**Background**
Mail-order and spare-parts warehouses store boxes up to the roof, in aisles too narrow for a truck and driver. We sell handling equipment to the firms that fit out such halls. They need a tall tote-picking robot that drives along the aisle, takes boxes from any shelf, collects several on one trip and brings them to the packing bench.

**Goals**
- Pick and return boxes on both sides of the aisle, on shelves from 285 to 7,820 mm high.
- Boxes stand two deep, 1,300 mm in all from the shelf edge.
- Boxes are up to 650 mm long, 200 to 450 wide and 150 to 400 high, and weigh up to 40 kg.
- Carry eight boxes at once, 320 kg.
- Go from the lowest to the highest shelf in 10 s, and drive at 1.6 m/s.
- Work 8 hours a day.

**Constraints**
- The aisle is 1,150 mm wide between shelf edges. Boxes stand flat on the boards, with 85 mm between neighbours.
- Doors between halls are 5,200 mm high. The parking bay is 2,000 mm long.
- Mass without boxes: 1,200 kg at most.
- The halls are dry. The floor may rise or dip 5 mm under a wheel.
- The site's chargers are 48 V, with contacts in the floor.
- People may walk in the aisles; ISO 3691-4 applies.
- A snagged box must not pull the robot over.
- No single break in the lifting gear may drop the load.
- Volume: 300 a year.
- Our shop machines, cuts, bends, welds and assembles. Suppliers cast, mould, forge, extrude, form plastics, coat, make circuit boards and sell drives, bearings and electronics.

---

**What the aisle, the door and the shelf ask**

The aisle leaves no room to turn the base, so the robot drives straight in and only its picking head turns. The head goes in front, the mast behind it and the boxes behind the mast. Two boxes deep means that something must reach 575 + 1,300 = 1,875 mm from the middle of the aisle. The deck must travel 7,535 mm, yet the robot must pass a 5,200 door.

**7.5 m of lift under a 5.2 m door**

A fixed mast for the top shelf would be about 8 m tall and stop at the first door. So an inner frame rises out of two fixed columns, and a carriage rises on the frame.

A second motor on the frame would add moving mass and power cables. A plain 2:1 reeving needs no motor but gives both stages 3,768 mm. At the top that leaves only about 530 of the frame inside columns that end at 4,384, and I want its upper guide rollers 735 above its foot. So the carriage must do more than half. A 29-tooth, module 2 pinion on the frame rolls on a rack in the fixed column and turns a 26-tooth 8M pulley, whose belt lifts the carriage. The ratio is 33.1/29 = 1.14: the frame rises 3,519, the carriage 4,016 on it, and 780 stays engaged.

One motor therefore drives both stages, through a cross shaft and a 10B chain on each side. The frame weighs about 100 kg; carriage, head and box weigh 65 + 73 + 40 = 178 kg and rise 2.14 times as far. The chains must hold 9.81 × (100 + 178 × 2.14) = 4.7 kN. A 4 kW servo with brake and 20:1 bevel gearbox gives 12.7 × 20 × 0.93 / 0.0382 = 6.2 kN rated and twice that at peak.

The fixed columns are 6063-T6 extrusions, 215 x 95, and the inner ones 6061-T6, 140 x 44. At 300 robots a year their own dies are justified, and they put rack seats, guide lips and cable ways into the section. Head and box hang 552 mm ahead of the belts that lift them; over rollers 355 apart, that is 113 × 9.81 × 0.552 / 0.355 / 2 = 0.9 kN on each, and the carriage's own weight adds to it. Aluminium would soon dent under that, so the rollers run on hardened steel strips that slide in behind lips. Acetal shoes and pads guide the frame sideways.

To pick at 285 the carriage must sink into the base. Its floor has a groove that comes down over the cross tube, and notches for the wheel motors.

**Two boxes deep, standing flat**

A fork needs a gap under the box, and there is none. Suction needs smooth, sound boxes. I use two arms that pass beside the box and swing fingers behind it. Each arm is a fixed plate and three moving stages of 520, and the fingers stand 35 ahead of the head's front, so they reach 390 + 1,560 = 1,950 mm. Inside the head they would reach 1,900, too little at the top shelf where the floor dips. The plates are 6061, laser-cut, drilled and bored, on miniature rails; toothed belts make the second and third stages follow the first. A right- and left-hand ball screw sets the gap between the arms from 202 to 466. The fingers are 115 long, so their tips still miss each other by 4 at the closest setting. Pushers 660 behind them, bent plates with a block 50 deep in front, push the box out again.

At a friction of 0.4 a full box needs 40 × 9.81 × 0.4 = 157 N, and about a tenth more over the small ridge that keeps totes on their tray. A torque limiter slips at 15.8 N m on a pinion of 24 mm radius. Over three stages that is 15.8 / 0.024 / 3 = 220 N at the fingers, perhaps 197 after losses. An encoder behind the limiter still knows where the arms are after a slip, and lift, turn and travel stay barred until they are in.

The deck slides out 160 to bridge the gap, ending 60 short of a shelf and 22 short of a tray. While it carries a box it stays 50 out, so that a short one doesn't hang over its edge. The head turns on a crossed roller ring with an open centre for its cable. A 400 W servo at 84:1 gives at least 60 N m; I estimate that a loaded turn needs 40.

**A heavy floor under a tall mast**

A snag at the top shelf pulls sideways with 220 N at 7.9 m: 1.7 kN m. Against it stand 1,000 kg × 9.81 × 0.41 m = 4.0 kN m at the castors. That is why the limiter is set so low, and why the chassis starts from a 25 mm steel plate of about 300 kg. Girders, bulkheads and castor seats are laser-cut or sawn S235, welded to it. The pivot holes for the drive wheels' swing arms are finished after welding.

Four castors carry the base. Each drive wheel sits on a swing arm, pressed down by two springs with 1.78 kN. Speeding up 1,360 kg at 0.7 m/s² takes 950 N, and rolling perhaps 200 more. The motors give 2 × 48 / 0.095 = 1,010 N rated and nearly three times that at peak.

The base's end and top covers are vacuum-formed ABS, since 300 sets a year don't justify injection moulds of that size. The eight trays are welded sheet and tube, at a pitch of 482.

One conduit hangs in a loop from the column to the carriage, and from there the lead takes up the head's turn in a flat spiral. That avoids slip rings.

**Building and mending it**

Weld and coat the chassis, fit wheels, and lower in the lift drive as one unit. A welded chassis won't hold a 4.3 m column plumb, so shims go behind each row of foot screws; 0.1 mm there moves the top by about 3.5. The inner frame is built round the carriage and lowered in, then come chains, head, cables, covers and trays. Each carriage belt is an open length clamped at the carriage, so it can be changed with the mast standing. Bought parts include the drives, chains, belts, racks, rails, bearings, battery, scanners and castors.

**Against the brief**

- Shelf heights, on both sides: met, with 8 mm to spare below and 20 above before the buffers. The head may turn only with the deck above 330, so for the lowest shelves it turns before it sinks.
- Two deep: not shown yet. On a level floor 75 mm are left when the fingers reach behind a box and 65 when the pushers put a 650 box back. A 5 mm dip takes 48 of that at the top shelf, so 27 and 17 remain. That is all there is for gaps between boxes, for parking off centre, and for the mast's play and bending when the pushers' reaction drives the head back. That bending must be worked out before release; if too little is left, the stages need more travel.
- Box size: met on the head, with 466 between the arms and 660 from fingers to pushers. 40 kg: to be tested. 197 N move a full box up to a friction of 0.5, or 0.45 off a tray; rougher ones need a higher limiter setting, which costs stability. With a full box the 40 W deck slide can't give its full force and speed together, so it runs slower.
- Eight boxes, 320 kg: met, with long boxes still to be tested in a hard stop. On the top tray a box 400 high passes 7 under the tie across the columns; with the trays 70 higher it would take only 330. A 650 box stands 6 behind the tray's ridge. With the back stops 30 further forward, boxes over 626 would stand on the ridge, and only friction would keep them from sliding forward. The base's rear and its switch edge reach far enough back to keep the corners of wide boxes 4 inside the edge.
- Lift in 10 s: about 7.5 s by calculation, with slow zones near the ends; to be tested, as is the sway at the top.
- Driving speed: met; 183 rpm on 190 wheels give 1.8 m/s.
- Eight hours: to be tested. 50.4 V × 65 Ah is 3.3 kWh, or 410 W on average without a recharge. A shift's runs and lifts are still to be added up; if they take more, it needs charging breaks or a larger battery.
- Aisle: met; the base is 1,000 wide and the head sweeps about 962, fingers included.
- Gap between boxes: met; an arm needs 72.
- Door and bay: met, 4,627 high with the mast down and 1,814 long.
- Mass: met; my list of pieces adds up to about 1,060 kg, and the sums above use 1,000.
- Floor: met for the drive wheels, which rise 6 and drop 12. The castors are unsprung, so rocking with the mast up is to be tested. A 5 mm dip under one side shifts the head by 5 / 820 × 7,900 = 48 mm at the top shelf, which is why fingers and pushers sit 50 further forward than they would inside the head.
- Dry halls: met with painted, plated or oiled steel.
- Charging: to be tested. A contact plate lies under the nose, 16 above the floor, and the site's contacts must reach it; the buyer has yet to give their height and spacing.
- Snagged box: to be tested. On paper the margin is 2.3, before sway, the overhang of the arms and the drive wheels' springs, which take up to 1.5 kN m off the 4.0 until the far wheel has dropped 12. The sum with all three is still to be made.
- Single break: missed. Chains and belts are doubled, and a sensor stops the lift if a belt breaks. Gearbox and brake are single, and there is no fall catch. I left them so for a simple mast, but that stays open and must go into the risk assessment. People walk below, so the cross shaft must get its own spring-closed brake that shuts on overspeed. It has to hold well over 4,700 × 0.0382 = 180 N m. The shaft lies 75 above the floor plate, so a brake on it can be at most 150 across; whether one that small holds enough, or has to run faster through gears, is still to be worked out.
- ISO 3691-4: to be tested. Scanners, switch edges, stop buttons and lift limits all open one safety relay. But the base leaves only 75 on each side of the aisle, where the standard asks for 0.5 m or a marked hazard zone; that zone's speed and warnings must be settled with the buyer.

The model that follows doesn't have the shaft brake yet. The release waits for it, for the sums on the mast's bending and on a snagged box, and for tests of the brake with the gearbox uncoupled and of long boxes in a hard stop.

design.py (build123d, millimetres) builds the pieces and their assembly, and ends with product, the parts list, where each made piece names the folder of its shop programs. Its other words: bodies: what moves as one, the first standing still; joins: how the copies of a body hold; joints: a tree, each at 0 in the pose drawn; stops: copies that meet at the end of a range; couples: gears, screws, belts and cables; rolls: how it runs on the floor; springs: their two ends; cables: drawn only; order: each copy with the way it comes from, and how far; show: about six seconds of the product at work; along: threaded on before the wire is fixed; carries: the load of its use; yearly: how many are made in a year; spec: the ratings, loads, sizes and flows of such a product; turn: leaves its place by turning; drives: what moves each axis; tools: tool points with their payload. Part 1 of 6:

FILE: design.py
"""Tote-picking warehouse robot with a telescopic mast, a turning head and eight trays."""
import math
from contextlib import contextmanager

from build123d import *

# The origin is on the floor under the drive axle; +x is the rear. Pieces of a link share the link's origin,
# and a piece that stands on both sides is drawn for the +y side (in the head: the +x side).

# ---- Base
HALF_WIDTH, NOSE_X, TAIL_X = 500, -862, 916
NOSE_R, TAIL_R, CORNER_R = 840, 755, 45
FLOOR_Z = (25, 50)
FLOOR_INSET, TAIL_INSET, TAIL_STEP_X = 4, 9, 400
COVER_WALL, COVER_R = 3, 8
FRONT_TOP, REAR_TOP, DECK_TOP = 183, 204, 235
FRONT_COVER = [(4.5, 52), (10, 158), (28, FRONT_TOP)]  # inset from the outline, height
REAR_COVER = [(4.5, 37), (12, REAR_TOP)]
REAR_DECK = [(19.5, REAR_TOP + 0.5), (20, 211), (36, DECK_TOP)]
FRONT_COVER_END, WELL_X, WELL_Y = -105, -492, 375
WELL_OPENING = [(0, -WELL_Y), (WELL_X, -WELL_Y, 20), (WELL_X, WELL_Y, 20), (0, WELL_Y)]
RECESS_X, RECESS_Y, RECESS_Z, RECESS_R, RECESS_DRAFT = -684, 402, 163, 30, 20  # the hood sinks into it when the lift runs onto its buffers
SERVICE_OPENING = [(300, -400), (700, -400, 20), (700, -62, 10), (856, -62, 10), (856, 62, 10), (700, 62, 10), (700, 400, 20), (300, 400)]
PANEL_Y, PANEL_T, ARCH_R = (496, 498), 2, 101
PANEL_TOP = DECK_TOP - 2 * PANEL_T
FRONT_LIGHT = (FRONT_COVER[1:], (161, 180), [(-900, 158), (-572, 158), (-552, FRONT_TOP), (-900, FRONT_TOP)])  # the slope that it lies on, its heights, its ends
REAR_LIGHT = (REAR_COVER, (177, 197), [(900, 175), (557, 175), (581, 199), (900, 199)])
GIRDER_Y, WALL_Y, BULKHEAD_X, FRONT_WALL_X = (432, 450), (375, 395), (332, 344), (-508, -496)
GIRDER_MID = sum(GIRDER_Y) / 2
ARCH_PATH, ARCH_Y, ARCH_T = [(-480, 128), (-113, 128), (-60, 198), (60, 198), (125, 112), (330, 112)], (GIRDER_Y[1], 486), 3
CROSS_TUBE_X, CROSS_TUBE_WALL = -227, 4
WHEEL_D, WHEEL_Y, RIM_D, HUB_Y, AXLE_Z = 190, (453, 495), 140, 481, 95
# The pivot lies low and far ahead of the wheel, so that only 0.3 of the tyre's pull or braking force goes into its load
SWING_Y, PIVOT, STOP_PIN, PIN_D, STOP_PLAY = (403.5, 423.5), (-250, 75), (-125, 110), 16, 4.75
BUSH_D, BUSH_RIM, SWING_TAIL_T = 22, 8, 20
SWING_MID = sum(SWING_Y) / 2
SWING_ANGLE, SWING_BIAS = 2 * math.degrees(math.asin(STOP_PLAY / 2 / math.dist(PIVOT, STOP_PIN))), 0.6  # the wheel can rise 6 and drop 12
SWING_RANGE = [SWING_BIAS - SWING_ANGLE, SWING_BIAS + SWING_ANGLE]
STOP_HOLE = tuple(Vector(PIVOT) + (Vector(STOP_PIN) - Vector(PIVOT)).rotate(Axis.Z, SWING_BIAS))[:2]
SPRING_X, SPRING_D, SPRING_WIRE, SPRING_COILS, SPRING_FITTED, SPRING_FREE = (-470, -430), 32, 5.5, 9, 78, 98  # two press each wheel down with 1780 N
CASTORS = [(x, k * y) for x, y in ((-650, 410), (654, 408)) for k in (1, -1)]
CASTOR_H, CASTOR_WHEEL_D, CASTOR_TRAIL, CASTOR_RING_D, CASTOR_RING_WALL, CASTOR_CAP_T = 105, 80, 18, 152.4, 5, 10
CASTOR_WHEEL_W, CASTOR_WHEEL_Y = 30, 21  # twin wheels
SCANNERS = [(-789, FRONT_TOP, 0), (808, DECK_TOP, 180)]  # x, top of the cover, turn
SCANNER_H, SCANNER_LUG_Y, SCANNER_SOCKET_Z, GUARD_H, GUARD_T = 60, 46, -35, 28, 5
POST, COVER_POSTS = 20, [(572, 468), (572, -468), (775, 270), (775, -270)]
AERIAL, AERIAL_LEAD_Z = (95, GIRDER_MID), 212
MAIN_SWITCH, MAIN_SWITCH_HOLE = (385, -275), 32  # behind the near column
FLOOR_CAMERA, CHARGE_LEAD_X, WHEEL_SOCKET_Y, WHEEL_LEAD_WAY = (270, 0), -670, 365, (98, 186)
LEAD_HOLE, EDGE_LEAD_Z, FRONT_LIGHT_LEAD, REAR_LIGHT_LEAD = 6, 67, (-610, 170), (625, 187)
GROMMET_D, CHARGE_GROMMET_D, CAMERA_LEAD_WAY = 20, 30, (0, 150)

# ---- Lift drive: ISO 606 chain 10B on sprockets of 15 teeth
CHAIN_PITCH, CHAIN_TEETH, CHAIN_H, CHAIN_W, CHAIN_Y = 15.875, 15, 14.7, 19.6, 311
CHAIN_INSIDE, CHAIN_ROLLER_D = 9.65, 10.16
CHAIN_R = CHAIN_PITCH / 2 / math.sin(math.pi / CHAIN_TEETH)
CHAIN_X, SHAFT_X, SHAFT_Z, SHAFT_D, SHAFT_HALF = 163, 430, 125, 30, 319
TOP_IDLER, TENSIONER_Z = (CHAIN_X, 4325), (425, 590)
LOW_IDLERS = [(CHAIN_X, SHAFT_Z), (CHAIN_X + 2 * CHAIN_R, SHAFT_Z + 2 * CHAIN_R)]
IDLER_PLATE_Y, BEARING_PLATE_Y, REDUCER_Y = (323, 335), (228, 240), -130
IDLER_SLEEVE_L, CHAIN_GUARD_T = 23, 1.5
LIFT_SOCKET_Y, LIFT_SOCKETS = REDUCER_Y + 85, [(x, 155) for x in (662, 684, 706, 728)]
REDUCER_KEY, SPROCKET_KEY, SPROCKET_KEY_Y = (8, 7, 70, 4), (8, 7, 32, 4), 301  # DIN 6885 A: width, height, length, depth in the shaft
SHAFT_KEYS = [(-SPROCKET_KEY_Y, SPROCKET_KEY), (REDUCER_Y, REDUCER_KEY), (SPROCKET_KEY_Y, SPROCKET_KEY)]

# ---- Fixed mast and trays
COLUMN_X, COLUMN_Y, COLUMN_TOP, CAP_T = (115, 330), (335, 430), 4384, 6
POCKET_X, WEB_Y, COVER_LIP_X, COLUMN_CORNER = (145, 295), (414, 428), 141, 8
GUIDE_LIP_X, GUIDE_LIP_Y = 280, (397, 402)
# Hardened running strips slide in dry behind lips in both pairs of columns, with the play of a sliding profile in width and thickness
STRIP_W, STRIP_T, STRIP_LIP, LIP_T, STRIP_PLAY, STRIP_END_PLAY = 22, 2, 2, 2, 0.4, 0.8
MAST_STRIP_Y, MAST_STRIP_SUNK, RACK_X, RACK_Y = 377, 1.5, 150, (398, WEB_Y[0])  # the racks stand against a shoulder
MAST_FACES = [(x - way * MAST_STRIP_SUNK, way) for x, way in zip(POCKET_X, (1, -1))]


def strip_seat(x, way, y):
    """The two lips that keep a strip on the face at x, which looks along way; y is the strip's lower edge."""
    low, high, back = y - STRIP_PLAY / 2, y + STRIP_W + STRIP_PLAY / 2, x + way * (STRIP_T + STRIP_PLAY)
    return [(back + way * LIP_T, y + STRIP_LIP), (back, y + STRIP_LIP), (back, low), (x, low), (x, high), (back, high), (back, y + STRIP_W - STRIP_LIP)]


FRONT_SEAT, REAR_SEAT = (strip_seat(x, way, MAST_STRIP_Y) for x, way in MAST_FACES)
COLUMN_OUTLINE = [(COLUMN_X[0], COLUMN_Y[0]), (POCKET_X[0], COLUMN_Y[0]), (POCKET_X[0], MAST_STRIP_Y - 3), (FRONT_SEAT[0][0], MAST_STRIP_Y - 3), *FRONT_SEAT,
                  (RACK_X, GUIDE_LIP_Y[0]), (RACK_X, WEB_Y[0]), (POCKET_X[1], WEB_Y[0]), (POCKET_X[1], GUIDE_LIP_Y[1]), (GUIDE_LIP_X, GUIDE_LIP_Y[1]), (GUIDE_LIP_X, GUIDE_LIP_Y[0]),
                  *REAR_SEAT[::-1], (REAR_SEAT[0][0], MAST_STRIP_Y - 3), (POCKET_X[1], MAST_STRIP_Y - 3), (POCKET_X[1], COLUMN_Y[0]), (COLUMN_X[1], COLUMN_Y[0]),
                  (COLUMN_X[1], WEB_Y[1]), (COVER_LIP_X, WEB_Y[1]), (COVER_LIP_X, COLUMN_Y[1]), (COLUMN_X[0], COLUMN_Y[1], COLUMN_CORNER)]
COLUMN_DUCTS = [(121, 137.5, 347, 416), (302.5, 318, 347, 416)]  # cable ways
FOOT_X, FOOT_Z_ROWS, BULKHEAD_Y, BULKHEAD_Z, SHIM_W = (185, 275), (80, 140, 200), (360, 403), (165, 210), 30
SERVICE_Z, SERVICE_Y, SERVICE_SIZE, SERVICE_PLUG_D = (3720, 4220), 372, (50, 190), 20
CABLE_OUTLET, CABLE_Z, CABLE_D, CABLE_WINDOW_D = (96, 395), 4104, 22, 32  # high enough for the loop to clear the base at the lowest pick
STOP_PLATE_X, STOP_PLATE_Z, STOP_RIDGE_X, STOP_WING_Y, GUIDE_PAD_T = (160, 279), (4270, 4346), (202, 238), 399, 8
# The lift is checked in three steps at each end. 250 before the buffers it must run under 250 mm/s (from full speed it stops in 200), 50 before them
# under 60 mm/s (from 250 it stops in 45), and the limits trip 2 below the lowest pick and 4 above the highest (from 60 it stops in 5).
SENSOR_Z = (108, 156, 3674, 3722)  # far column: low limit, low and high creep check, high limit
SLOW_SENSOR_Z = (400, 3478)  # near column: low and high speed check
SENSOR_SIZE, SENSOR_GAP, SENSOR_LEAD_X = (30, 10, 18), 1.5, 20
FRONT_DUCT_INLET, REAR_DUCT_INLET = (sum(COLUMN_DUCTS[0][:2]) / 2, 170), (382, 120)
TIE_SIZE, TIE_WALL = (50, 80), 4  # boxes 400 high pass under the tie onto the top tray
TRAYS, TRAY_Z, TRAY_PITCH = 8, 520, 482
TRAY_X, TRAY_HALF, TRAY_T, TRAY_LIP, TRAY_SKIRT, TRAY_RIB_Y = (215, 847), 235, 2, 23, 19, 85
# A ramp of 20 degrees leads a box in; behind its ridge the floor falls by 3 degrees, which keeps a tote back and adds a tenth to the pull
TRAY_RAMP = [(296, 0), (240, 3), (TRAY_X[0], -6)]
TRAY_STOP_X, TRAY_STOP_H, TRAY_STOP_HALF, TRAY_SHIM_T = 896, 25, 178, 1  # the back stop, inside the base's outline; a box of 650 stands 6 behind the ridge
BEAM_X, BEAM_H, BEAM_WALL, BEAM_END_T = (297, 337), 60, 3, 8
BOX_T, BOX_Y = 1.5, (355, 430)
NEAR_BOX, FAR_BOX = (1481, 1680, 66, 32), (1350, 1647, 50, 20)  # bottom, top, depth, slope
BUTTON_X, BUTTON_Z, FAR_STOP, BUTTON_HOLE = 366, (1621, 1578, 1539), (355, 1590), 22.3
BUTTON_BODY = [(0, -32), (10, -32), (10, -14), (11, -14), (11, 0)]

# ---- Inner mast. A pinion on the fixed rack turns the pulley of the carriage's belt
RACK_MODULE, RACK_TEETH, RACK_FOOT, RACK_SCREW_PITCH, BELT_PITCH = 2, 292, 100, 125, 8
RACK_L, PINION_R, BELT_R = RACK_TEETH * RACK_MODULE * math.pi, RACK_MODULE * 29 / 2, 26 * BELT_PITCH / (2 * math.pi)
RACK_DOWEL, DOWEL_PRESS, RACK_HOLE = (6, 24), 0.02, 5.8  # the racks' screw holes are ISO 273 coarse, for the scatter over their length
CASCADE = BELT_R / PINION_R
PICK_LOW, PICK_HIGH, FULL_HEIGHT = 285, 7820, 8145
OVERTRAVEL, BUFFER_STROKE = (8, 20), (4.5, 10)  # of the deck, from the end picks to the buffers; of the mast, in the buffers
CARRIAGE_Z, HEAD_X, HEAD_Z, DECK_Z = 7582, -322, 7720, 77
MAST_UP = (PICK_HIGH + OVERTRAVEL[1] - HEAD_Z - DECK_Z) / (1 + CASCADE)
MAST_DOWN = (HEAD_Z + DECK_Z - PICK_LOW + OVERTRAVEL[0]) / (1 + CASCADE)
LIFT_RANGE = [-CASCADE * (MAST_DOWN + BUFFER_STROKE[0]), CASCADE * (MAST_UP + BUFFER_STROKE[1])]
BUFFER, BUFFER_SIZE, TOP_BUFFER_Y, TOP_BUFFER_SIZE = (185, 360), (40, 30), 398, (25, 20)
INNER_Z = FLOOR_Z[1] + BUFFER_SIZE[1] + MAST_DOWN
TOP_BEAM_H, TOP_BEAM_T, TOP_END_T, TOP_SHIM_T, END_COVER_T = 83, 3, 8, 2, 6
INNER_TOP = round(FULL_HEIGHT - (PICK_HIGH - HEAD_Z - DECK_Z) / (1 + CASCADE) - INNER_Z)
INNER_H, TOP_BEAM_X = INNER_TOP - 2 * TOP_BEAM_T, (146.5, 293.5)
INNER_X, INNER_Y, INNER_WEB_Y, RIB_X = (150, 290), (337, 381), 369, 237.8
TOP_END_Y = (INNER_Y[1] + TOP_SHIM_T, INNER_Y[1] + TOP_SHIM_T + TOP_END_T)
BUMPER, BUMPER_SIZE = (357, INNER_H - 165), (36, 8)
INNER_LIP = (207, 344.5)  # it closes half of the belt's channel and stiffens the column across the robot
TRACK_X, TRACK_W, TRACK_STRIP_Y, KEEPER_T = 264, 33, 349, 3
TRACK_FACES = [(TRACK_X - way * (TRACK_W / 2 + STRIP_T), way) for way in (1, -1)]
FRONT_TRACK, REAR_TRACK = (strip_seat(x, way, TRACK_STRIP_Y) for x, way in TRACK_FACES)
INNER_OUTLINE = [(INNER_X[0], INNER_Y[0]), (INNER_LIP[0], INNER_Y[0]), INNER_LIP, (INNER_X[0] + 10, INNER_LIP[1]), (INNER_X[0] + 10, INNER_WEB_Y), (RIB_X, INNER_WEB_Y), (RIB_X, INNER_Y[0]),
                 (FRONT_TRACK[0][0], INNER_Y[0]), *FRONT_TRACK, *REAR_TRACK[::-1], (REAR_TRACK[0][0], INNER_Y[0]), (INNER_X[1], INNER_Y[0]), (INNER_X[1], INNER_Y[1]), (INNER_X[0], INNER_Y[1])]
# Each belt is an open length: it is laid in through the channel's mouth, its ends are fed round both pulleys, and the carriage joins and tensions them
BELT_X, BELT_Y, BELT_W, BELT_Z, BELT_SLEEVE = 197, 357, 20, (60, INNER_H - 37), (30, 24)
BELT_IN, BELT_OUT = BELT_R - 0.7, BELT_R + 1.7  # HTD 8M: land and back
HOUSING_D, HOUSING_FLANGE_D, HOUSING_L, RETAINER_BORE, RETAINER_T = 72, 94, 23, 46, 4  # the pulley passes through the column's bore with the housing
TRANSFER_D, TRANSFER_FIT, TRANSFER_BEARING_D, TRANSFER_BEARING_W = 25, 25.01, 52, 20.6
TRANSFER_KEY, END_WASHER = (8, 7, 16, 4), (32, 4)  # DIN 6885 B: 28 N m press its flank with 47 MPa
TRANSFER_ENDS = (BELT_Y - BELT_W / 2 - 1.5, RACK_Y[1] - 1.5)  # over pulley and pinion
TRANSFER_Y = (TRANSFER_ENDS[0] + END_WASHER[1] + 0.2, TRANSFER_ENDS[1] - END_WASHER[1] - 0.2)
TRANSFER_KEYS = [(y + way * TRANSFER_KEY[2] / 2, (*TRANSFER_KEY[:2], TRANSFER_KEY[2] + TRANSFER_KEY[0], TRANSFER_KEY[3])) for y, way in zip(TRANSFER_Y, (1, -1))]
MAST_ROLLER_D, CARRIAGE_ROLLER_D, ROLLER_W, ROLLER_HUB_D, ROLLER_THROW = 50, 32, 14, 22, 1  # the eccentric hubs take up the extrusions' tolerance
TRACK_PAD_D, PAD_PLAY, PAD_SLEEVE_L, PAD_SHIM_T = 24, 0.3, 6, 1
MAST_ROLLERS = [(x + way * (STRIP_T + MAST_ROLLER_D / 2 + 0.1), z) for (x, way), low in zip(MAST_FACES, (135, 40)) for z in (low, 735)]
SHOE_X, SHOE_L, SHOE_Z, SHOE_SCREW_X = (245.5, GUIDE_LIP_X - 2, POCKET_X[1] - 1.5), 200, (170, 540), 262
LUG_SIZE = (STOP_RIDGE_X[1] - STOP_RIDGE_X[0], 28, 70)
LUG_TOP = STOP_PLATE_Z[0] - TOP_BUFFER_SIZE[1] - MAST_UP - INNER_Z
FLAG_X, FLAG_L, FLAG_ADJUST = (280, 292), 36, 4
FLAG_Z, SLOW_FLAG_Z = (49, 93), (93,)  # far column: one flag for each end of the stroke; near column: one for both
RISING_X = CHAIN_X + CHAIN_R  # the run of the chain that carries the inner mast
ANCHOR_X, ANCHOR_Z, COMB_T = (INNER_X[0], 249), (275, 335), 8
CHEEK_X, SEAT_X = (RISING_X - 24, RISING_X - CHAIN_H / 2 - 0.3), (RISING_X + CHAIN_H / 2 + 0.3, RISING_X + 33)

# ---- Carriage
SHELL_X, SHELL_HALF, SHELL_H, SHELL_T = (-485, 135), 351, 108, 1.5
GROOVE_X, GROOVE_H, GROOVE_SLOPE = (-305, -150), 45, 15
NOTCH_X, NOTCH_Y, LEG_X, LEG_Y = (-55, 66), 277, 108, 372  # the legs end ahead of the fixed columns
SHELL_PATH = [(SHELL_X[1], 273), (LEG_X, 273), (LEG_X, LEG_Y), (NOTCH_X[1], LEG_Y), (NOTCH_X[1], NOTCH_Y), (NOTCH_X[0], NOTCH_Y),
              (NOTCH_X[0], SHELL_HALF), (SHELL_X[0] + 25, SHELL_HALF), (SHELL_X[0], SHELL_HALF - 36)]
SIDE_PLATE_Y, CARRIAGE_DECK_Z, LADDER_X = (260, 272), (84, 94), (137, 207)  # the ladder ends ahead of the trays
ROLLER_ARM_T, ROLLER_ARM_Y, CARRIAGE_ROLLERS, CARRIAGE_PADS = 25, 352, (70, 425), (120, 350)
UPRIGHT_TOP, UPRIGHT_Y = 231, 304  # the arms reach the trays above the side plates and between the roller arms
# The carriage hangs on the belt's upper end, by 16 teeth. Below its ear the clamp lies inside the column's channel, where it passes the chain anchor
CLAMP_Z, CLAMP_EAR, CLAMP_Y = (310, 438), (323, 371), (INNER_Y[0] + 1, BELT_Y + BELT_W / 2)
CLAMP_STEPS = [(BELT_X + BELT_OUT, BELT_Y - BELT_W / 2 - 1), (RIB_X - 1, INNER_Y[0] - 1)]
JAW_X, JAW_GROOVE = (BELT_X + BELT_IN - 20, BELT_X + BELT_IN), (5.4, 3.5)  # grooves for the teeth of the HTD 8M belt
# The belt's lower end lies in a sliding jaw, which a spring draws up with 250 N. It moves 4 each way as the belt stretches, and runs up to a sensor
# if the belt breaks or leaves a jaw. The lift then stops, and the other belt holds the carriage with 2360 N, which 16 teeth bear
TENSION_TRAVEL, TENSION_JAW_L = [-8, 18], 7 * BELT_PITCH
TENSION_Z = (CLAMP_Z[0] - TENSION_TRAVEL[1] - TENSION_JAW_L, CLAMP_Z[0] - TENSION_TRAVEL[1])
TENSION_ROD, TENSION_ROD_D, TENSION_ROD_L, TENSION_THREADS = (JAW_X[0] + 7, 353.5), 8, 200, (16, 55)
TENSION_PIN, TENSION_PIN_SIZE, TENSION_PIN_SEAT = (221, 362), (6, 50), 12
TENSION_D, TENSION_WIRE, TENSION_COILS, TENSION_FITTED, TENSION_FREE, TENSION_NUT_H = 16, 2.5, 16, 60, 85, 9.4
BELT_SENSOR, BELT_SENSOR_SIZE = (JAW_X[0] + 9, CLAMP_Z[0] + 0.5), (16, 8, 40)
BELT_LEAD_WAY, JUNCTION_X, JUNCTION_Y, JUNCTION_H = (118, 62), (-15, 45), (175, 235), 60
JUNCTION_PORTS = [(211, 42), (215, 68), (192, 68)]  # hybrid lead, far and near belt sensor
TRACK_STOPS = [CARRIAGE_Z - INNER_Z + z + end + way * (CARRIAGE_ROLLER_D + TRACK_PAD_D) / 2 for z, end, way in zip(CARRIAGE_ROLLERS, LIFT_RANGE, (-1, 1))]  # beyond the buffers' stroke
# The hanging cable ends high on the carriage, so that its loop clears the base at the lowest pick; the loop's radius is 67
CABLE_POST, CABLE_POST_SIZE, CABLE_POST_WALL, SHELF_Z, CABLE_END, CARRIAGE_CABLE_Z = (87, 350), 25, 2, (285, 291), (-8, 480), 42
GLAND_D, LEAD_D, SPIRAL_R, SPIRAL_Z = 25, 13, 90, 65  # the head's lead takes up the turn in a flat spiral under the deck
RING_D, RING_BORE, RING_H, RING_SPLIT, RING_RECESS = 210, 90, 25, 147.5, 2  # crossed roller ring
RING_SEAT_D = RING_D + 0.2
RING_Z = CARRIAGE_Z + CARRIAGE_DECK_Z[1] - RING_RECESS - HEAD_Z
HUB_H, HUB_PILOT_D = -RING_Z - RING_H, 84
TURN_TEETH, TURN_MOTOR_Y, TURN_BELT_Z = (92, 22), 361, (-14, -2)  # 8M belt with carbon cords, 1200 long
TURN_R = [n * 8 / (2 * math.pi) for n in TURN_TEETH]
TURN_KEY, TURN_HUB_Z, TURN_FLANGE_T = (5, 5, 16, 3), (TURN_BELT_Z[0] - 0.5, 2), 4
TURN_RANGE, TURN_STOP_R, TURN_LUG, TURN_BUFFER_SIZE = [-3, 183], 160, (20, 40), (30, 20)
TURN_STOP_ANGLE = 2 * math.degrees(math.asin((TURN_LUG[0] + TURN_BUFFER_SIZE[0]) / 4 / TURN_STOP_R))

# ---- Head, about the turn axis; it faces -y
HEAD_H, HEAD_T, SKIN_T, HOOD_DROP, HOOD_ARC_R = 338, 8, 2, 21, 265
HEAD_FRONT, HEAD_BACK, HEAD_HALF, HOOD_Y, OPENING_HALF, BAY_Y = -355, 398, 330, 62, 237, 325
SIDE_PATH = [(302, HEAD_FRONT), (HEAD_HALF, -305), (HEAD_HALF, HOOD_Y)]
HOOD_PATH = [(HEAD_HALF, HOOD_Y), (352, 84), (352, 183), (333, 199), (333, 294), (314, 337), (232, HEAD_BACK)]
ARC_GUARD_FROM, ARC_GUARD_ANGLE, ARC_GUARD_R = 21, 54, 195
HOOD_POSTS = [(x * k, y) for k in (1, -1) for x, y in ((340, 170), (255, 335))]
HOOD_SLOT, HOOD_DRAIN = ((-315, 228), 56, 8), ((-236, 350), 9)
DECK_HALF, DECK_T, DECK_RAMP, DECK_RAMP_ANGLE = 100, 5, 15, 20
DECK_TRAVEL = 160  # the deck slides out to within 60 of a shelf and 22 of a tray
DECK_RAIL_X, DECK_RAIL_Y, DECK_BLOCK_Y, BRIDGE_Z, BRIDGE_POSTS = 42, (-306, 254), (-282, 62), (48, 56), (75, 22)
RAIL_PITCH = 40  # MGN15 rails come drilled at this pitch
SLIDE_X, SLIDE_Y, SLIDE_H, SLIDER_L = (64, 100), (-198, 26), 60, 40
RUNNER_X, RUNNER_TOP, RUNNER_T, RUNNER_POSTS = (104, 168), DECK_Z - 1, 3, [(140, y) for y in (-319, -150, 30, 215)]
CAMERA_Z = 40
CROSS_RAILS, CROSS_RAIL_HALF, CROSS_BLOCK_X, CROSS_BLOCK_L, CROSS_BLOCK_H = (-280, 285), 320, 277, 61.4, 28
GRIP, SCREW_AXIS, SCREW_LEAD = 132, (120, HEAD_T + 22), 5  # boxes 200 to 450 wide
ARM_MODULE, ARM_TEETH, ARM_BACKLASH = 1.5, (32, 22), 0.1  # an idler gear puts the rack above the shelves and trays
ARM_PINION_R, ARM_IDLER_R = (ARM_MODULE * teeth / 2 for teeth in ARM_TEETH)
HEX_AXIS, HEX_AF, HEX_PLAY, HEX_HALF, PINION_SEAT, PINION_BEARING_W = (-215, 39), 14, 0.1, 318, (36.99, 34), 7
HEX_HUB_PLAY = 0.2  # the hubs of the reach gearbox and the encoder take the bar as drawn; a set screw takes up the play in the gearbox
ARM_IDLER = (HEX_AXIS[0], HEX_AXIS[1] + ARM_PINION_R + ARM_IDLER_R)
ARM_RACK_Y, ARM_RACK_Z, ARM_RACK_W = -235, (ARM_IDLER[1] + ARM_IDLER_R, ARM_IDLER[1] + ARM_IDLER_R + 13.5), 15  # its pitch line and its back
FOOT_Z = (HEAD_T + CROSS_BLOCK_H, HEAD_T + CROSS_BLOCK_H + 12)
FOOT_TOP, FOOT_HALF, FOOT_UPRIGHT_T, FOOT_ROWS, FOOT_DOWEL, FOOT_DOWEL_PLAY = 70, 32, 20, (45, 62), (6, 16), 0.02
ENCODER_X, ENCODER_D, ENCODER_HUB_D = (-116, -84), 58, 24  # it reads the hexagon shaft behind the torque limiter
STAGE_X = [(303, 311), (279, 287), (255, 263), (233, 239)]  # the fixed plate, then three moving stages
GEAR_X = (STAGE_X[1][0] - ARM_RACK_W + 0.5, STAGE_X[1][0] - 0.5)
STAGE_Z = [(37, 320), (97, 305), (112, 305), (112, 260)]
ARM_PLATE_Y, STAGE_Y, STAGE_TRAVEL = (-324, 316), (-335, 318), 520  # the fingers pass two boxes of 650 from the middle of an aisle of 1150
ARM_RAIL_Z, ARM_RAIL_Y, ARM_BLOCKS, ARM_BLOCK_L = (145, 240, 156), (-320, 316), (226, 286), 42
# The first and second stage each carry an AT5 belt, 10 wide and 1275 long; one run is clamped to the plate before, the other to the plate after
ARM_BELT_Z, ARM_BELT_W, ARM_BELT_R, ARM_PULLEY_Y, ARM_PULLEY_H, ARM_PULLEY_THROW = (291, 126), 10, (11.4, 13), (-308, 292), (6.5, 8.5), 1.5
GRIP_Y, GRIP_SIZE, GRIP_SEAT_T, GRIP_JAW_T = (-270, 255), (40, 26), 7, 6
GRIP_GROOVE, GRIP_GROOVES = (3.6, 1.4), [5 * k for k in range(-3, 4)]
ARM_DOWEL = (5, 12)  # a dowel beside each rail carriage takes the stage's weight
FINGER_X, FINGER_Z, FINGER_Y, FINGER_L = 249, 190, (-400, -390), 115  # ahead of the head's front, for the mast's lean where the floor dips
FINGER_SHAFT_D, FINGER_SPIGOT_D, FINGER_MOTOR_Y = 6, 12, (-357, -285)
LEAD_Y, LEAD_Z, LEAD_WINDOW_D = (-40, 225), (178, 218), 26  # the finger lead turns through each plate and rolls in a loop behind it
PUSHER_Y, PUSHER_Z, PUSHER_T = 320, (176, 245), 3
PUSHER_BLOCK_X, PUSHER_BLOCK_Y = (180, 220), (270, PUSHER_Y)  # its face lies 660 behind the fingers
BOARD, BOARD_AT, BOARD_HOLES = (130, 56, 1.6), (135, 357, HEAD_T + 8), [(x, y) for x in (-60, 60) for y in (-23, 23)]
BOARD_PLUGS = [(-45, 12), (45, 12), (45, -12)]  # feed and bus, right finger, left finger
HEAD_SOCKETS = [*[(x, z) for z in (22, 40, 58) for x in (-91, -75)], (-107, 22)]  # deck slide, finger board, feed, grip, reach, camera, reach encoder

UP, DOWN, EAST, WEST, NORTH, SOUTH = (0, 0, 1), (0, 0, -1), (1, 0, 0), (-1, 0, 0), (0, 1, 0), (0, -1, 0)
AXES = {"x": EAST, "y": NORTH, "z": UP}
CUT, KEEP = Mode.SUBTRACT, Mode.INTERSECT
ON, UNDER = (Align.CENTER, Align.CENTER, Align.MIN), (Align.CENTER, Align.CENTER, Align.MAX)
PITCH = {3: 0.5, 4: 0.7, 5: 0.8, 6: 1, 8: 1.25, 10: 1.5, 12: 1.75}
TAP_DRILL = {3: 2.5, 4: 3.3, 5: 4.2, 6: 5, 8: 6.8, 10: 8.5, 12: 10.2}
CLEARANCE = {3: 3.4, 4: 4.5, 5: 5.5, 6: 6.6, 8: 9, 10: 11, 12: 13.5}
CAP, BUTTON, SUNK, GRUB = "ISO4762", "ISO7380", "ISO10642", "ISO4026"
HEADS = {CAP: {3: (5.5, 3), 4: (7, 4), 5: (8.5, 5), 6: (10, 6), 8: (13, 8), 10: (16, 10), 12: (18, 12)},
         BUTTON: {3: (5.7, 1.65), 4: (7.6, 2.2), 5: (9.5, 2.75), 6: (10.5, 3.3), 8: (14, 4.4)}}


# ---- Features. Across x a point is (y, z), across y it is (x, z), across z it is (x, y)
def plane(axis, at):
    return {"x": Plane.YZ.offset(at), "y": Plane.XZ.offset(-at), "z": Plane.XY.offset(at)}[axis]


def facing(point, way):
    """A place at the point whose z looks along way."""
    return Location(Plane(point, x_dir=EAST if abs(way[0]) < 0.5 else NORTH, z_dir=way))


def along_y(x, y, z, sign):
    """A place whose z looks along +y or -y, and whose y looks up."""
    return Location(Plane((x, y, z), x_dir=(-sign, 0, 0), z_dir=(0, sign, 0)))


def prism(axis, corners, a, b, mode=Mode.ADD):
    """Extrudes a polygon from a to b; a third number rounds that corner."""
    with BuildSketch(plane(axis, a)) as sketch:
        Polygon(*[c[:2] for c in corners], align=None)
        for corner in corners:
            if len(corner) > 2:
                fillet(sketch.vertices().sort_by_distance((*corner[:2], 0))[0], corner[2])
    extrude(sketch.sketch, amount=b - a, dir=AXES[axis], mode=mode)


def rectangle(u0, u1, v0, v1, *radius):
    return [(u, v, *radius) for u, v in ((u0, v0), (u1, v0), (u1, v1), (u0, v1))]


def both_sides(half):
    """A path and, backwards, its image in the second axis."""
    return [*half, *[(-c[0], *c[1:]) for c in reversed(half)]]


def both_flanks(half):
    """A path and, backwards, its image in the first axis."""
    return [*half, *[(c[0], -c[1], *c[2:]) for c in reversed(half)]]


def block(x0, x1, y0, y1, z0, z1, mode=Mode.ADD):
    with Locations((x0, y0, z0)):
        Box(x1 - x0, y1 - y0, z1 - z0, align=Align.MIN, mode=mode)


def rods(axis, centres, d, a, b, mode=Mode.ADD):
    with Locations(*[facing(plane(axis, a).from_local_coords(c), AXES[axis]) for c in centres]):
        Cylinder(d / 2, b - a, align=ON, mode=mode)


def bores(axis, centres, d, a, b):
    rods(axis, centres, d, a, b, CUT)


def lead_in(axis, centres, d, at, way):
    """Chamfers the mouths of bores; way is 1 where the mouth looks along the axis."""
    with Locations(*[facing(plane(axis, at).from_local_coords(c), tuple(way * v for v in AXES[axis])) for c in centres]):
        Cone(d / 2, d / 2 + 0.5, 0.5, align=UNDER, mode=CUT)


def turned(profile, mode=Mode.ADD):
    """Revolves (radius, z) points about z."""
    with BuildSketch(Plane.XZ) as sketch:
        Polygon(*profile, align=None)
    revolve(sketch.sketch, Axis.Z, mode=mode)


def beside(path, distance):
    """The path moved to its left."""
    ways = [(Vector(b[:2]) - Vector(a[:2])).normalized() for a, b in zip(path, path[1:])]
    lefts = [Vector(-w.Y, w.X) for w in ways]
    moved = [Vector(p[:2]) + (m + n) * (distance / (1 + m.dot(n))) for p, m, n in zip(path, lefts[:1] + lefts, lefts + lefts[-1:])]
    return [(p.X, p.Y) for p in moved]


def folded(axis, path, t, a, b):
    """Sheet that lies to the left of a path, with bends of one thickness inside radius."""
    inner = beside(path, t)
    lefts = [(Vector(q) - Vector(p)).cross(Vector(r) - Vector(q)).Z > 0 for p, q, r in zip(path, path[1:], path[2:])]
    one = [path[0], *[(*p, 2 * t if left else t) for p, left in zip(path[1:], lefts)], path[-1]]
    other = [inner[0], *[(*p, t if left else 2 * t) for p, left in zip(inner[1:], lefts)], inner[-1]]
    prism(axis, one + other[::-1], a, b)


def flange(start, end, outward, t, length):
    """A square flange on the edge of a panel's outer face, turned toward -y."""
    along = Vector(end) - Vector(start)
    across = Plane(start, x_dir=outward, z_dir=Vector(outward).cross(Vector(SOUTH)))
    with BuildSketch(across) as sketch:
        with Locations((0, 2 * t)):
            Circle(2 * t)
            Circle(t, mode=CUT)
        Rectangle(2 * t, 2 * t, align=Align.MIN, mode=KEEP)
        with Locations((t, 2 * t)):
            Rectangle(t, length - 2 * t, align=Align.MIN)
    extrude(sketch.sketch, amount=along.length, dir=along.normalized())


def box_tube(axis, u0, u1, v0, v1, wall, a, b):
    prism(axis, rectangle(u0, u1, v0, v1, 2 * wall), a, b)
    prism(axis, rectangle(u0 + wall, u1 - wall, v0 + wall, v1 - wall, wall), a, b, CUT)


def keyways(keys, d):
    """Keyways on top of a shaft along y."""
    for y, (width, height, length, depth) in keys:
        with BuildSketch(Plane.XY.offset(d / 2 - depth)) as sketch:
            with Locations((0, y)):
                SlotOverall(length, width, rotation=90)
        extrude(sketch.sketch, amount=height, mode=CUT)


def keyed_bore(d, key, a, b):
    """A bore along z with its keyway toward +y."""
    bores("z", [(0, 0)], d, a, b)
    block(-key[0] / 2, key[0] / 2, 0, d / 2 - key[3] + key[1] + 0.3, a, b, CUT)


def grooves(radius, count, d, a, b, sink=0):
    """Round tooth gaps on a circle about z."""
    with Locations((0, 0, a)), PolarLocations(radius - sink, count):
        Cylinder(d / 2, b - a, align=ON, mode=CUT)


def hexagon(across_flats, a, b, mode=Mode.ADD):
    with BuildSketch(Plane.XY.offset(a)) as sketch:
        RegularPolygon(across_flats / 2, 6, major_radius=False)
    extrude(sketch.sketch, amount=b - a, mode=mode)


def spur_gear(teeth, a, b, turn=0):
    """Involute teeth of 20 degrees about z; a tooth lies on x unless it is turned."""
    pitch, involute = ARM_MODULE * teeth / 2, lambda angle: math.tan(angle) - angle
    base_r, root, tip = pitch * math.cos(math.radians(20)), pitch - 1.25 * ARM_MODULE, pitch + ARM_MODULE
    half = lambda r: (math.pi * ARM_MODULE / 2 - ARM_BACKLASH) / (2 * pitch) + involute(math.radians(20)) - involute(math.acos(min(1, base_r / r)))
    foot = max(base_r, pitch - ARM_MODULE)
    with BuildSketch(Plane.XY.offset(a)) as sketch:
        with BuildLine():
            for k in range(teeth):
                middle = math.radians(turn + 360 * k / teeth)
                at = lambda r, way, more=0: (r * math.cos(middle + way * half(r) + more), r * math.sin(middle + way * half(r) + more))
                for way in (-1, 1):
                    Line(at(root, way), at(foot, way))
                    ThreePointArc(at(foot, way), at(pitch, way), at(tip, way))
                ThreePointArc(at(tip, -1), at(tip, 0), at(tip, 1))
                ThreePointArc(at(root, 1), at(root, 0, math.pi / teeth), at(root, -1, 2 * math.pi / teeth))
        make_face()
    extrude(sketch.sketch, amount=b - a, dir=UP)


def circle_points(d, count, start=0):
    return [(d / 2 * math.cos(a), d / 2 * math.sin(a)) for a in (math.radians(start + 360 * k / count) for k in range(count))]


def spread(first, last, count):
    return [first + (last - first) * k / (count - 1) for k in range(count)]


class Screws:
    """A pattern of like screws: where their heads bear, the way the heads look, and the thickness that they clamp."""

    def __init__(self, kind, d, length, grip, way, points):
        self.kind, self.d, self.length, self.grip = kind, d, length, grip
        self.places = [facing(p, way) for p in points]
        self.name = f"{ {CAP: 'Cap', BUTTON: 'Button', SUNK: 'Countersunk', GRUB: 'Set'}[kind]} screw M{d}x{length}"

    def at(self, *frames):
        twin = Screws(self.kind, self.d, self.length, self.grip, UP, [])
        twin.places = [frame * place for frame in frames for place in self.places]
        return twin

    def side(self, sign, axis=1):
        """The same pattern for sign 1, its mirror image for -1."""
        flip = lambda v: tuple(c * sign if k == axis else c for k, c in enumerate(v))
        twin = self.at()
        twin.places = [facing(flip(p.position), flip(Plane(p).z_dir)) for p in self.places]
        return twin

    def pair(self, axis=1):
        twin = self.side(-1, axis)
        twin.places += self.places
        return twin

    def threads(self, depth):
        return [{"male": False, "d": self.d, "pitch": PITCH[self.d], "from": list((p * Pos(0, 0, -self.grip)).position), "to": list((p * Pos(0, 0, -self.grip - depth)).position)} for p in self.places]


def clear(*patterns):
    """Clearance holes through what the screws clamp."""
    for s in patterns:
        with Locations(*s.places):
            Cylinder(CLEARANCE[s.d] / 2, s.grip, align=UNDER, mode=CUT)
            if s.kind == SUNK:
                Cone(0, 1.12 * s.d, 1.12 * s.d, align=UNDER, mode=CUT)


def sink(s, depth, d=None):
    """Counterbores, or holes for the driver, above the heads."""
    with Locations(*s.places):
        Cylinder((d or HEADS[CAP][s.d][0] + 1) / 2, depth, align=ON, mode=CUT)


def tap_through(s, wall):
    with Locations(*[p * Pos(0, 0, -s.grip) for p in s.places]):
        Cylinder(s.d / 2, wall, align=UNDER, mode=CUT)


def drilled(places, d, depth):
    """Blind holes that end in the drill's point."""
    with Locations(*places):
        Cylinder(d / 2, depth, align=UNDER, mode=CUT)
    with Locations(*[p * Pos(0, 0, -depth) for p in places]):
        Cone(0, d / 2, 0.3 * d, align=UNDER, mode=CUT)


def tap_blind(*patterns):
    for s in patterns:
        thread = math.ceil(s.length - s.grip + 2 * PITCH[s.d])
        tap_through(s, thread)
        drilled([p * Pos(0, 0, -s.grip) for p in s.places], TAP_DRILL[s.d], thread + math.ceil(3 * PITCH[s.d]))


# ---- Screw patterns of the base. Every screw of the robot is set with medium-strength thread locker
TOP = FLOOR_Z[1]
CASTOR_PLACES = [Pos(x, y, 0) for x, y in CASTORS]
SCANNER_PLACES = [Pos(x, 0, top) * Rot(0, 0, turn) for x, top, turn in SCANNERS]
CASTOR_SCREWS = Screws(CAP, 8, 20, CASTOR_CAP_T, UP, [(x, y, CASTOR_H + CASTOR_CAP_T) for x, y in circle_points(92, 4, 45)])
SHAFT_GRUBS = [Screws(GRUB, 6, n, 0, EAST, [(SHAFT_D / 2 + n, 0, z)]) for n, z in ((8, 35), (12, 16), (10, 69))]  # about a bearing, a sprocket, the gearbox
PIVOT_PINS = Screws(CAP, 12, 73, GIRDER_Y[1] - WALL_Y[1], NORTH, [(x, GIRDER_Y[1], z) for x, z in (PIVOT, STOP_PIN)])
SPRING_SEAT = Screws(CAP, 12, 20, 0, UP, [(x, SWING_MID, TOP) for x in SPRING_X])
SPRING_TOP = Screws(CAP, 12, 20, 0, DOWN, [(x, SWING_MID, TOP + SPRING_FITTED) for x in SPRING_X])
WHEEL_UNIT_SCREWS = Screws(CAP, 8, 25, 12, NORTH, [(x, SWING_Y[1] + 12, AXLE_Z + z) for x, z in circle_points(116, 4)])
WHEEL_SCREWS = Screws(CAP, 6, 16, 7, UP, [(x, y, 7) for x, y in circle_points(80, 10)])  # about the hub's face
REDUCER_SCREWS = Screws(CAP, 10, 35, 14, UP, [(SHAFT_X + x, REDUCER_Y + y, TOP + 14) for x in (-52, 52) for y in (-72, 72)])
BEARING_SCREWS = Screws(CAP, 12, 25, 13, NORTH, [(SHAFT_X + x, BEARING_PLATE_Y[1] + 13, SHAFT_Z) for x in (-58.5, 58.5)])
CHAIN_GUARD_Y = (IDLER_PLATE_Y[0] - IDLER_SLEEVE_L - CHAIN_GUARD_T, IDLER_PLATE_Y[0] - IDLER_SLEEVE_L)
LOW_IDLER_SCREWS = Screws(CAP, 12, 35, IDLER_SLEEVE_L + CHAIN_GUARD_T, SOUTH, [(x, CHAIN_GUARD_Y[0], z) for x, z in LOW_IDLERS])
SCANNER_SCREWS = Screws(CAP, 5, 16, 6, UP, [(30, y, 6 - COVER_WALL - SCANNER_H) for y in (-SCANNER_LUG_Y, SCANNER_LUG_Y)])
GUARD_SCREWS = Screws(BUTTON, 5, 45, GUARD_H + GUARD_T + COVER_WALL, UP, [(72, y, GUARD_H + GUARD_T) for y in (-16, 16)])
FRONT_COVER_SCREWS = Screws(BUTTON, 5, 12, COVER_WALL, UP, [(-490, GIRDER_MID, FRONT_TOP), (-150, GIRDER_MID, FRONT_TOP), (-502, 45, RECESS_Z)])
REAR_COVER_SCREWS = Screws(BUTTON, 5, 12, COVER_WALL, UP, [(x, y, REAR_TOP) for x, y in COVER_POSTS])
REAR_DECK_SCREWS = Screws(BUTTON, 5, 12, COVER_WALL, UP, [(sum(BULKHEAD_X) / 2 + 1, y, DECK_TOP) for y in (-300, 0, 300)])
PANEL_FOOT_SCREWS = Screws(BUTTON, 4, 8, PANEL_T, NORTH, [(x, PANEL_Y[1], 37.5) for x in (-640, -150, 150, 370)])

PANEL_TOP_SCREWS = Screws(BUTTON, 4, 8, PANEL_T, UP, [(x, GIRDER_MID, DECK_TOP) for x in (-40, 40, 300)])
CHARGE_SCREWS = Screws(CAP, 6, 16, 3, DOWN, [(-700, y, FLOOR_Z[0] - 3) for y in (-30, 30)])
BUFFER_STUD = Screws(CAP, 8, 23, 0, UP, [(*BUFFER, TOP)])
AERIAL_STUD = Screws(CAP, 8, 12, PANEL_T, UP, [(*AERIAL, DECK_TOP)])
MAIN_SWITCH_SCREWS = Screws(BUTTON, 5, 12, COVER_WALL, UP, [(MAIN_SWITCH[0] + x, MAIN_SWITCH[1], DECK_TOP) for x in (-26, 26)])
# Boxed units on the floor plate, which cools them: centres, then length, width and height; two lugs each
UNITS = {"Battery module": ([(-636, 185), (-636, -185)], 216, 286, 105), "Lift servo drive": ([(620, 122)], 170, 105, 70),
         "Wheel servo drive": ([(620, 240)], 170, 110, 55), "Navigation computer": ([(464, 405)], 190, 120, 60),
         "Power unit": ([(464, -405)], 190, 120, 95), "Braking resistor": ([(625, -262)], 170, 60, 35), "Floor camera": ([FLOOR_CAMERA], 70, 70, 75)}
UNIT_SCREWS = {name: Screws(CAP, 6, 16, 4, UP, [(k * (size[0] / 2 + 8), 0, 4) for k in (-1, 1)]) for name, (_, *size) in UNITS.items()}
UNIT_PLACES = {name: [Pos(x, y, TOP) for x, y in unit[0]] for name, unit in UNITS.items()}

# ---- Screw patterns of the fixed mast
TRAY_PLACES = [Pos(0, 0, TRAY_Z + k * TRAY_PITCH) for k in range(TRAYS)]
FOOT_SCREWS = Screws(CAP, 10, 35, GIRDER_Y[1] - WEB_Y[1], NORTH, [(x, GIRDER_Y[1], z) for x in FOOT_X for z in FOOT_Z_ROWS])
BULKHEAD_SCREWS = Screws(CAP, 8, 25, BULKHEAD_X[1] - COLUMN_X[1], EAST, [(BULKHEAD_X[1], y, z) for y in BULKHEAD_Y for z in BULKHEAD_Z])
RACK_PLACES = [Pos(0, 0, RACK_FOOT + (k + 0.5) * RACK_L) for k in range(2)]
RACK_SCREWS = Screws(CAP, 5, 20, 8, SOUTH, [(RACK_X + 8, WEB_Y[0] - 8, RACK_SCREW_PITCH * k) for k in range(-7, 8) if k])  # about a length's middle
RACK_DOWEL_PLACE = facing((RACK_X + 8, WEB_Y[0] - RACK_DOWEL[1] / 2, 0), NORTH)  # the shoulder lines a length up, one dowel at its middle takes the thrust
STOP_PLATE_SCREWS = Screws(BUTTON, 8, 30, COLUMN_Y[1] - WEB_Y[0], NORTH, [(x, COLUMN_Y[1], z) for x in (174, 270) for z in (4284, 4332)])
GUIDE_PAD_SCREWS = Screws(SUNK, 5, 16, GUIDE_PAD_T - 1.5, SOUTH, [(sum(STOP_RIDGE_X) / 2, INNER_Y[1] + PAD_PLAY + 1.5, sum(STOP_PLATE_Z) / 2 + z) for z in (-20, 20)])
SENSOR_X = FLAG_X[1] + SENSOR_GAP
SENSOR_PLACES = {name: [Pos(SENSOR_X, COLUMN_Y[0], z) for z in heights] for name, heights in (("Far", SENSOR_Z), ("Near", SLOW_SENSOR_Z))}
SENSOR_SCREWS = Screws(BUTTON, 3, 20, SENSOR_SIZE[1], SOUTH, [(12, -SENSOR_SIZE[1], z) for z in (-5, 5)])  # about the sensor's face
CAP_SCREWS = Screws(BUTTON, 6, 20, CAP_T, UP, [(x, 421, COLUMN_TOP + CAP_T) for x in (160, 225, 290)])
TOP_BRACKET_SCREWS = Screws(SUNK, 10, 25, 12, SOUTH, [(130, IDLER_PLATE_Y[0], TOP_IDLER[1] + z) for z in spread(-45, 45, 4)])
TOP_IDLER_SCREW = Screws(CAP, 12, 35, IDLER_SLEEVE_L, SOUTH, [(TOP_IDLER[0], IDLER_PLATE_Y[0] - IDLER_SLEEVE_L, TOP_IDLER[1])])
TIE_SCREWS = Screws(CAP, 8, 16, TIE_WALL, EAST, [(COLUMN_X[1] + TIE_WALL, y, COLUMN_TOP - z) for y, z in ((360, 25), (403, 55))])
TRAY_END_Y = (COLUMN_Y[0] - TRAY_SHIM_T - BEAM_END_T, COLUMN_Y[0] - TRAY_SHIM_T)
TRAY_SCREWS = Screws(CAP, 8, 20, BEAM_END_T + TRAY_SHIM_T, SOUTH, [(310, TRAY_END_Y[0], z) for z in (14, -BEAM_H - 18)])
SERVICE_SCREWS = Screws(BUTTON, 4, 8, 2, WEST, [(COLUMN_X[0] - 2, SERVICE_Y, z) for z in (-80, 80)])
SERVICE_PLACES = [Pos(0, 0, z) for z in SERVICE_Z]
CONNECTOR_SCREWS = Screws(SUNK, 4, 10, 5, WEST, [(COLUMN_X[0] - 5, CABLE_OUTLET[1] + y, CABLE_Z) for y in (-25, 25)])
NEAR_BOX_SCREWS, FAR_BOX_SCREWS = (Screws(BUTTON, 4, 10, BOX_T, EAST, [(COLUMN_X[1] + BOX_T, sum(BOX_Y) / 2, z) for z in (box[0] - 15, box[1] + 15)]) for box in (NEAR_BOX, FAR_BOX))

# ---- Screw patterns of the inner mast
INNER_WEB = INNER_Y[1] - INNER_WEB_Y
HOUSING_SCREWS = Screws(SUNK, 5, 25, HOUSING_L + RETAINER_T - INNER_WEB, UP, [(x, y, HOUSING_L + RETAINER_T) for x, y in circle_points(82, 4, 45)])  # about the housing's inner end
END_SCREW = Screws(SUNK, 6, 16, END_WASHER[1] + 0.2, UP, [(0, 0, 0)])  # about an end washer's outer face
END_PLACES = [facing((0, y, 0), way) for y, way in zip(TRANSFER_ENDS, (SOUTH, NORTH))]
ROLLER_SCREW = Screws(CAP, 10, 16, ROLLER_W - 9, UP, [(0, ROLLER_THROW, ROLLER_W - 9)])  # about the roller's seat
MAST_ROLLER_PLACES = [along_y(x, INNER_Y[1], z, 1) for x, z in MAST_ROLLERS]
SHOE_PLACES = [Pos(0, 0, z) for z in SHOE_Z]
SHOE_SCREWS = Screws(CAP, 8, 30, 19, NORTH, [(SHOE_SCREW_X, INNER_Y[1] + 19, z) for z in (-70, 70)])
LUG_SCREWS = Screws(SUNK, 10, 40, LUG_SIZE[1], NORTH, [(sum(STOP_RIDGE_X) / 2, INNER_Y[1] + LUG_SIZE[1], LUG_TOP - z) for z in (29, 55)])
TOP_BUFFER_STUD = Screws(CAP, 6, 12, 0, UP, [(sum(STOP_RIDGE_X) / 2, TOP_BUFFER_Y, LUG_TOP)])
FLAG_PLACES = {name: [Pos(0, 0, z) for z in heights] for name, heights in (("Far", FLAG_Z), ("Near", SLOW_FLAG_Z))}
FLAG_SCREWS = Screws(BUTTON, 4, 20, 12, SOUTH, [(sum(FLAG_X) / 2, INNER_Y[0] - 12, z) for z in (-5, 5)])  # about a flag's middle
KEEPER_SCREWS = Screws(BUTTON, 5, 12, KEEPER_T, DOWN, [(TRACK_X + x, INNER_WEB_Y + INNER_WEB / 2, -KEEPER_T) for x in (-12, 12)])
BUMPER_SCREW = Screws(BUTTON, 6, 12, 3, WEST, [(INNER_X[0] - 3, *BUMPER)])
TRACK_STOP_SCREWS = Screws(CAP, 6, 16, PAD_SLEEVE_L, SOUTH, [(TRACK_X, INNER_WEB_Y - PAD_SLEEVE_L, 0)])
TRACK_STOP_PLACES = [Pos(0, 0, z) for z in TRACK_STOPS]
BELT_IDLER_SCREW = Screws(CAP, 10, 35, BELT_SLEEVE[1], SOUTH, [(BELT_X, INNER_WEB_Y - BELT_SLEEVE[1], BELT_Z[1])])
TOP_BEAM_SCREWS = Screws(CAP, 8, 22, TOP_END_T + TOP_SHIM_T, NORTH, [(x, TOP_END_Y[1], INNER_H - z) for x in (175, 228) for z in (95, 140)])
END_COVER_SCREWS = Screws(BUTTON, 5, 12, END_COVER_T, NORTH, [(x, TOP_END_Y[1] + END_COVER_T, INNER_TOP - z) for x, z in ((215, 45), (300, 60))])
ANCHOR_SCREWS = Screws(CAP, 5, 25, 14, SOUTH, [(x, INNER_Y[0] - 14, z) for x in (INNER_X[0] + 5, RIB_X + 4) for z in spread(ANCHOR_Z[0] + 8, ANCHOR_Z[1] - 8, 3)])
COMB_SCREWS = Screws(CAP, 8, 20, COMB_T, SOUTH, [(sum(SEAT_X) / 2, CHAIN_Y - COMB_T / 2, z) for z in (ANCHOR_Z[0] + 12, ANCHOR_Z[1] - 12)])

# ---- Screw patterns of the carriage
CARRIAGE_ROLLER_PLACES = [along_y(TRACK_X, ROLLER_ARM_Y, z, 1) for z in CARRIAGE_ROLLERS]
TURN_BUFFER_STUDS = Screws(CAP, 10, 10, 0, UP, [(HEAD_X + TURN_STOP_R * math.sin(a), -TURN_STOP_R * math.cos(a), CARRIAGE_DECK_Z[1])
                                                for a in (math.radians(end + way * TURN_STOP_ANGLE) for end, way in zip(TURN_RANGE, (-1, 1)))])
CARRIAGE_PAD_SCREWS = Screws(CAP, 6, 20, PAD_SHIM_T + PAD_SLEEVE_L, NORTH, [(TRACK_X, ROLLER_ARM_Y + PAD_SHIM_T + PAD_SLEEVE_L, z) for z in CARRIAGE_PADS])
CLAMP_SCREWS = Screws(CAP, 6, 55, TRACK_X - ROLLER_ARM_T / 2 - JAW_X[0], WEST, [(JAW_X[0], CLAMP_EAR[0] + 7, z) for z in spread(CLAMP_EAR[1] + 11, CARRIAGE_ROLLERS[1] - 11, 3)])
TENSION_STUD = Screws(CAP, TENSION_ROD_D, TENSION_THREADS[0], 0, DOWN, [(*TENSION_ROD, CLAMP_Z[0])])
TENSION_PLATE_SCREWS = Screws(SUNK, 3, 20, CLAMP_STEPS[1][0] - JAW_X[1] + JAW_GROOVE[1], EAST, [(CLAMP_STEPS[1][0], CLAMP_Y[0] + 4.5, sum(TENSION_Z) / 2 + k * BELT_PITCH) for k in (-2, 0, 2)])
BELT_SENSOR_SCREWS = Screws(SUNK, 3, 16, BELT_SENSOR_SIZE[1], SOUTH, [(BELT_SENSOR[0] + x, CLAMP_Y[0], BELT_SENSOR[1] + 32) for x in (-4, 4)])
JUNCTION_SCREWS = Screws(CAP, 5, 14, 4, DOWN, [(sum(JUNCTION_X) / 2, y, CARRIAGE_DECK_Z[0] - 4) for y in (JUNCTION_Y[0] - 8, JUNCTION_Y[1] + 8)])
LADDER_SCREWS = Screws(CAP, 5, 25, 12, NORTH, [(x, SIDE_PLATE_Y[1], 11) for x in (LADDER_X[0] + 12, LADDER_X[1] - 12)])
BELLY_SCREWS = Screws(BUTTON, 4, 10, SHELL_T, DOWN, [(x, sum(SIDE_PLATE_Y) / 2, 0) for x in (-410, -110, 100)])

# ---- Screw patterns of the head
RING_SCREWS = Screws(CAP, 8, 40, 32, UP, [(x, y, RING_Z + 32) for x, y in circle_points(187, 12, 15)])
HUB_SCREWS = Screws(CAP, 8, 50, HEAD_T + HUB_H, UP, [(x, y, HEAD_T) for x, y in circle_points(112, 12, 15)])
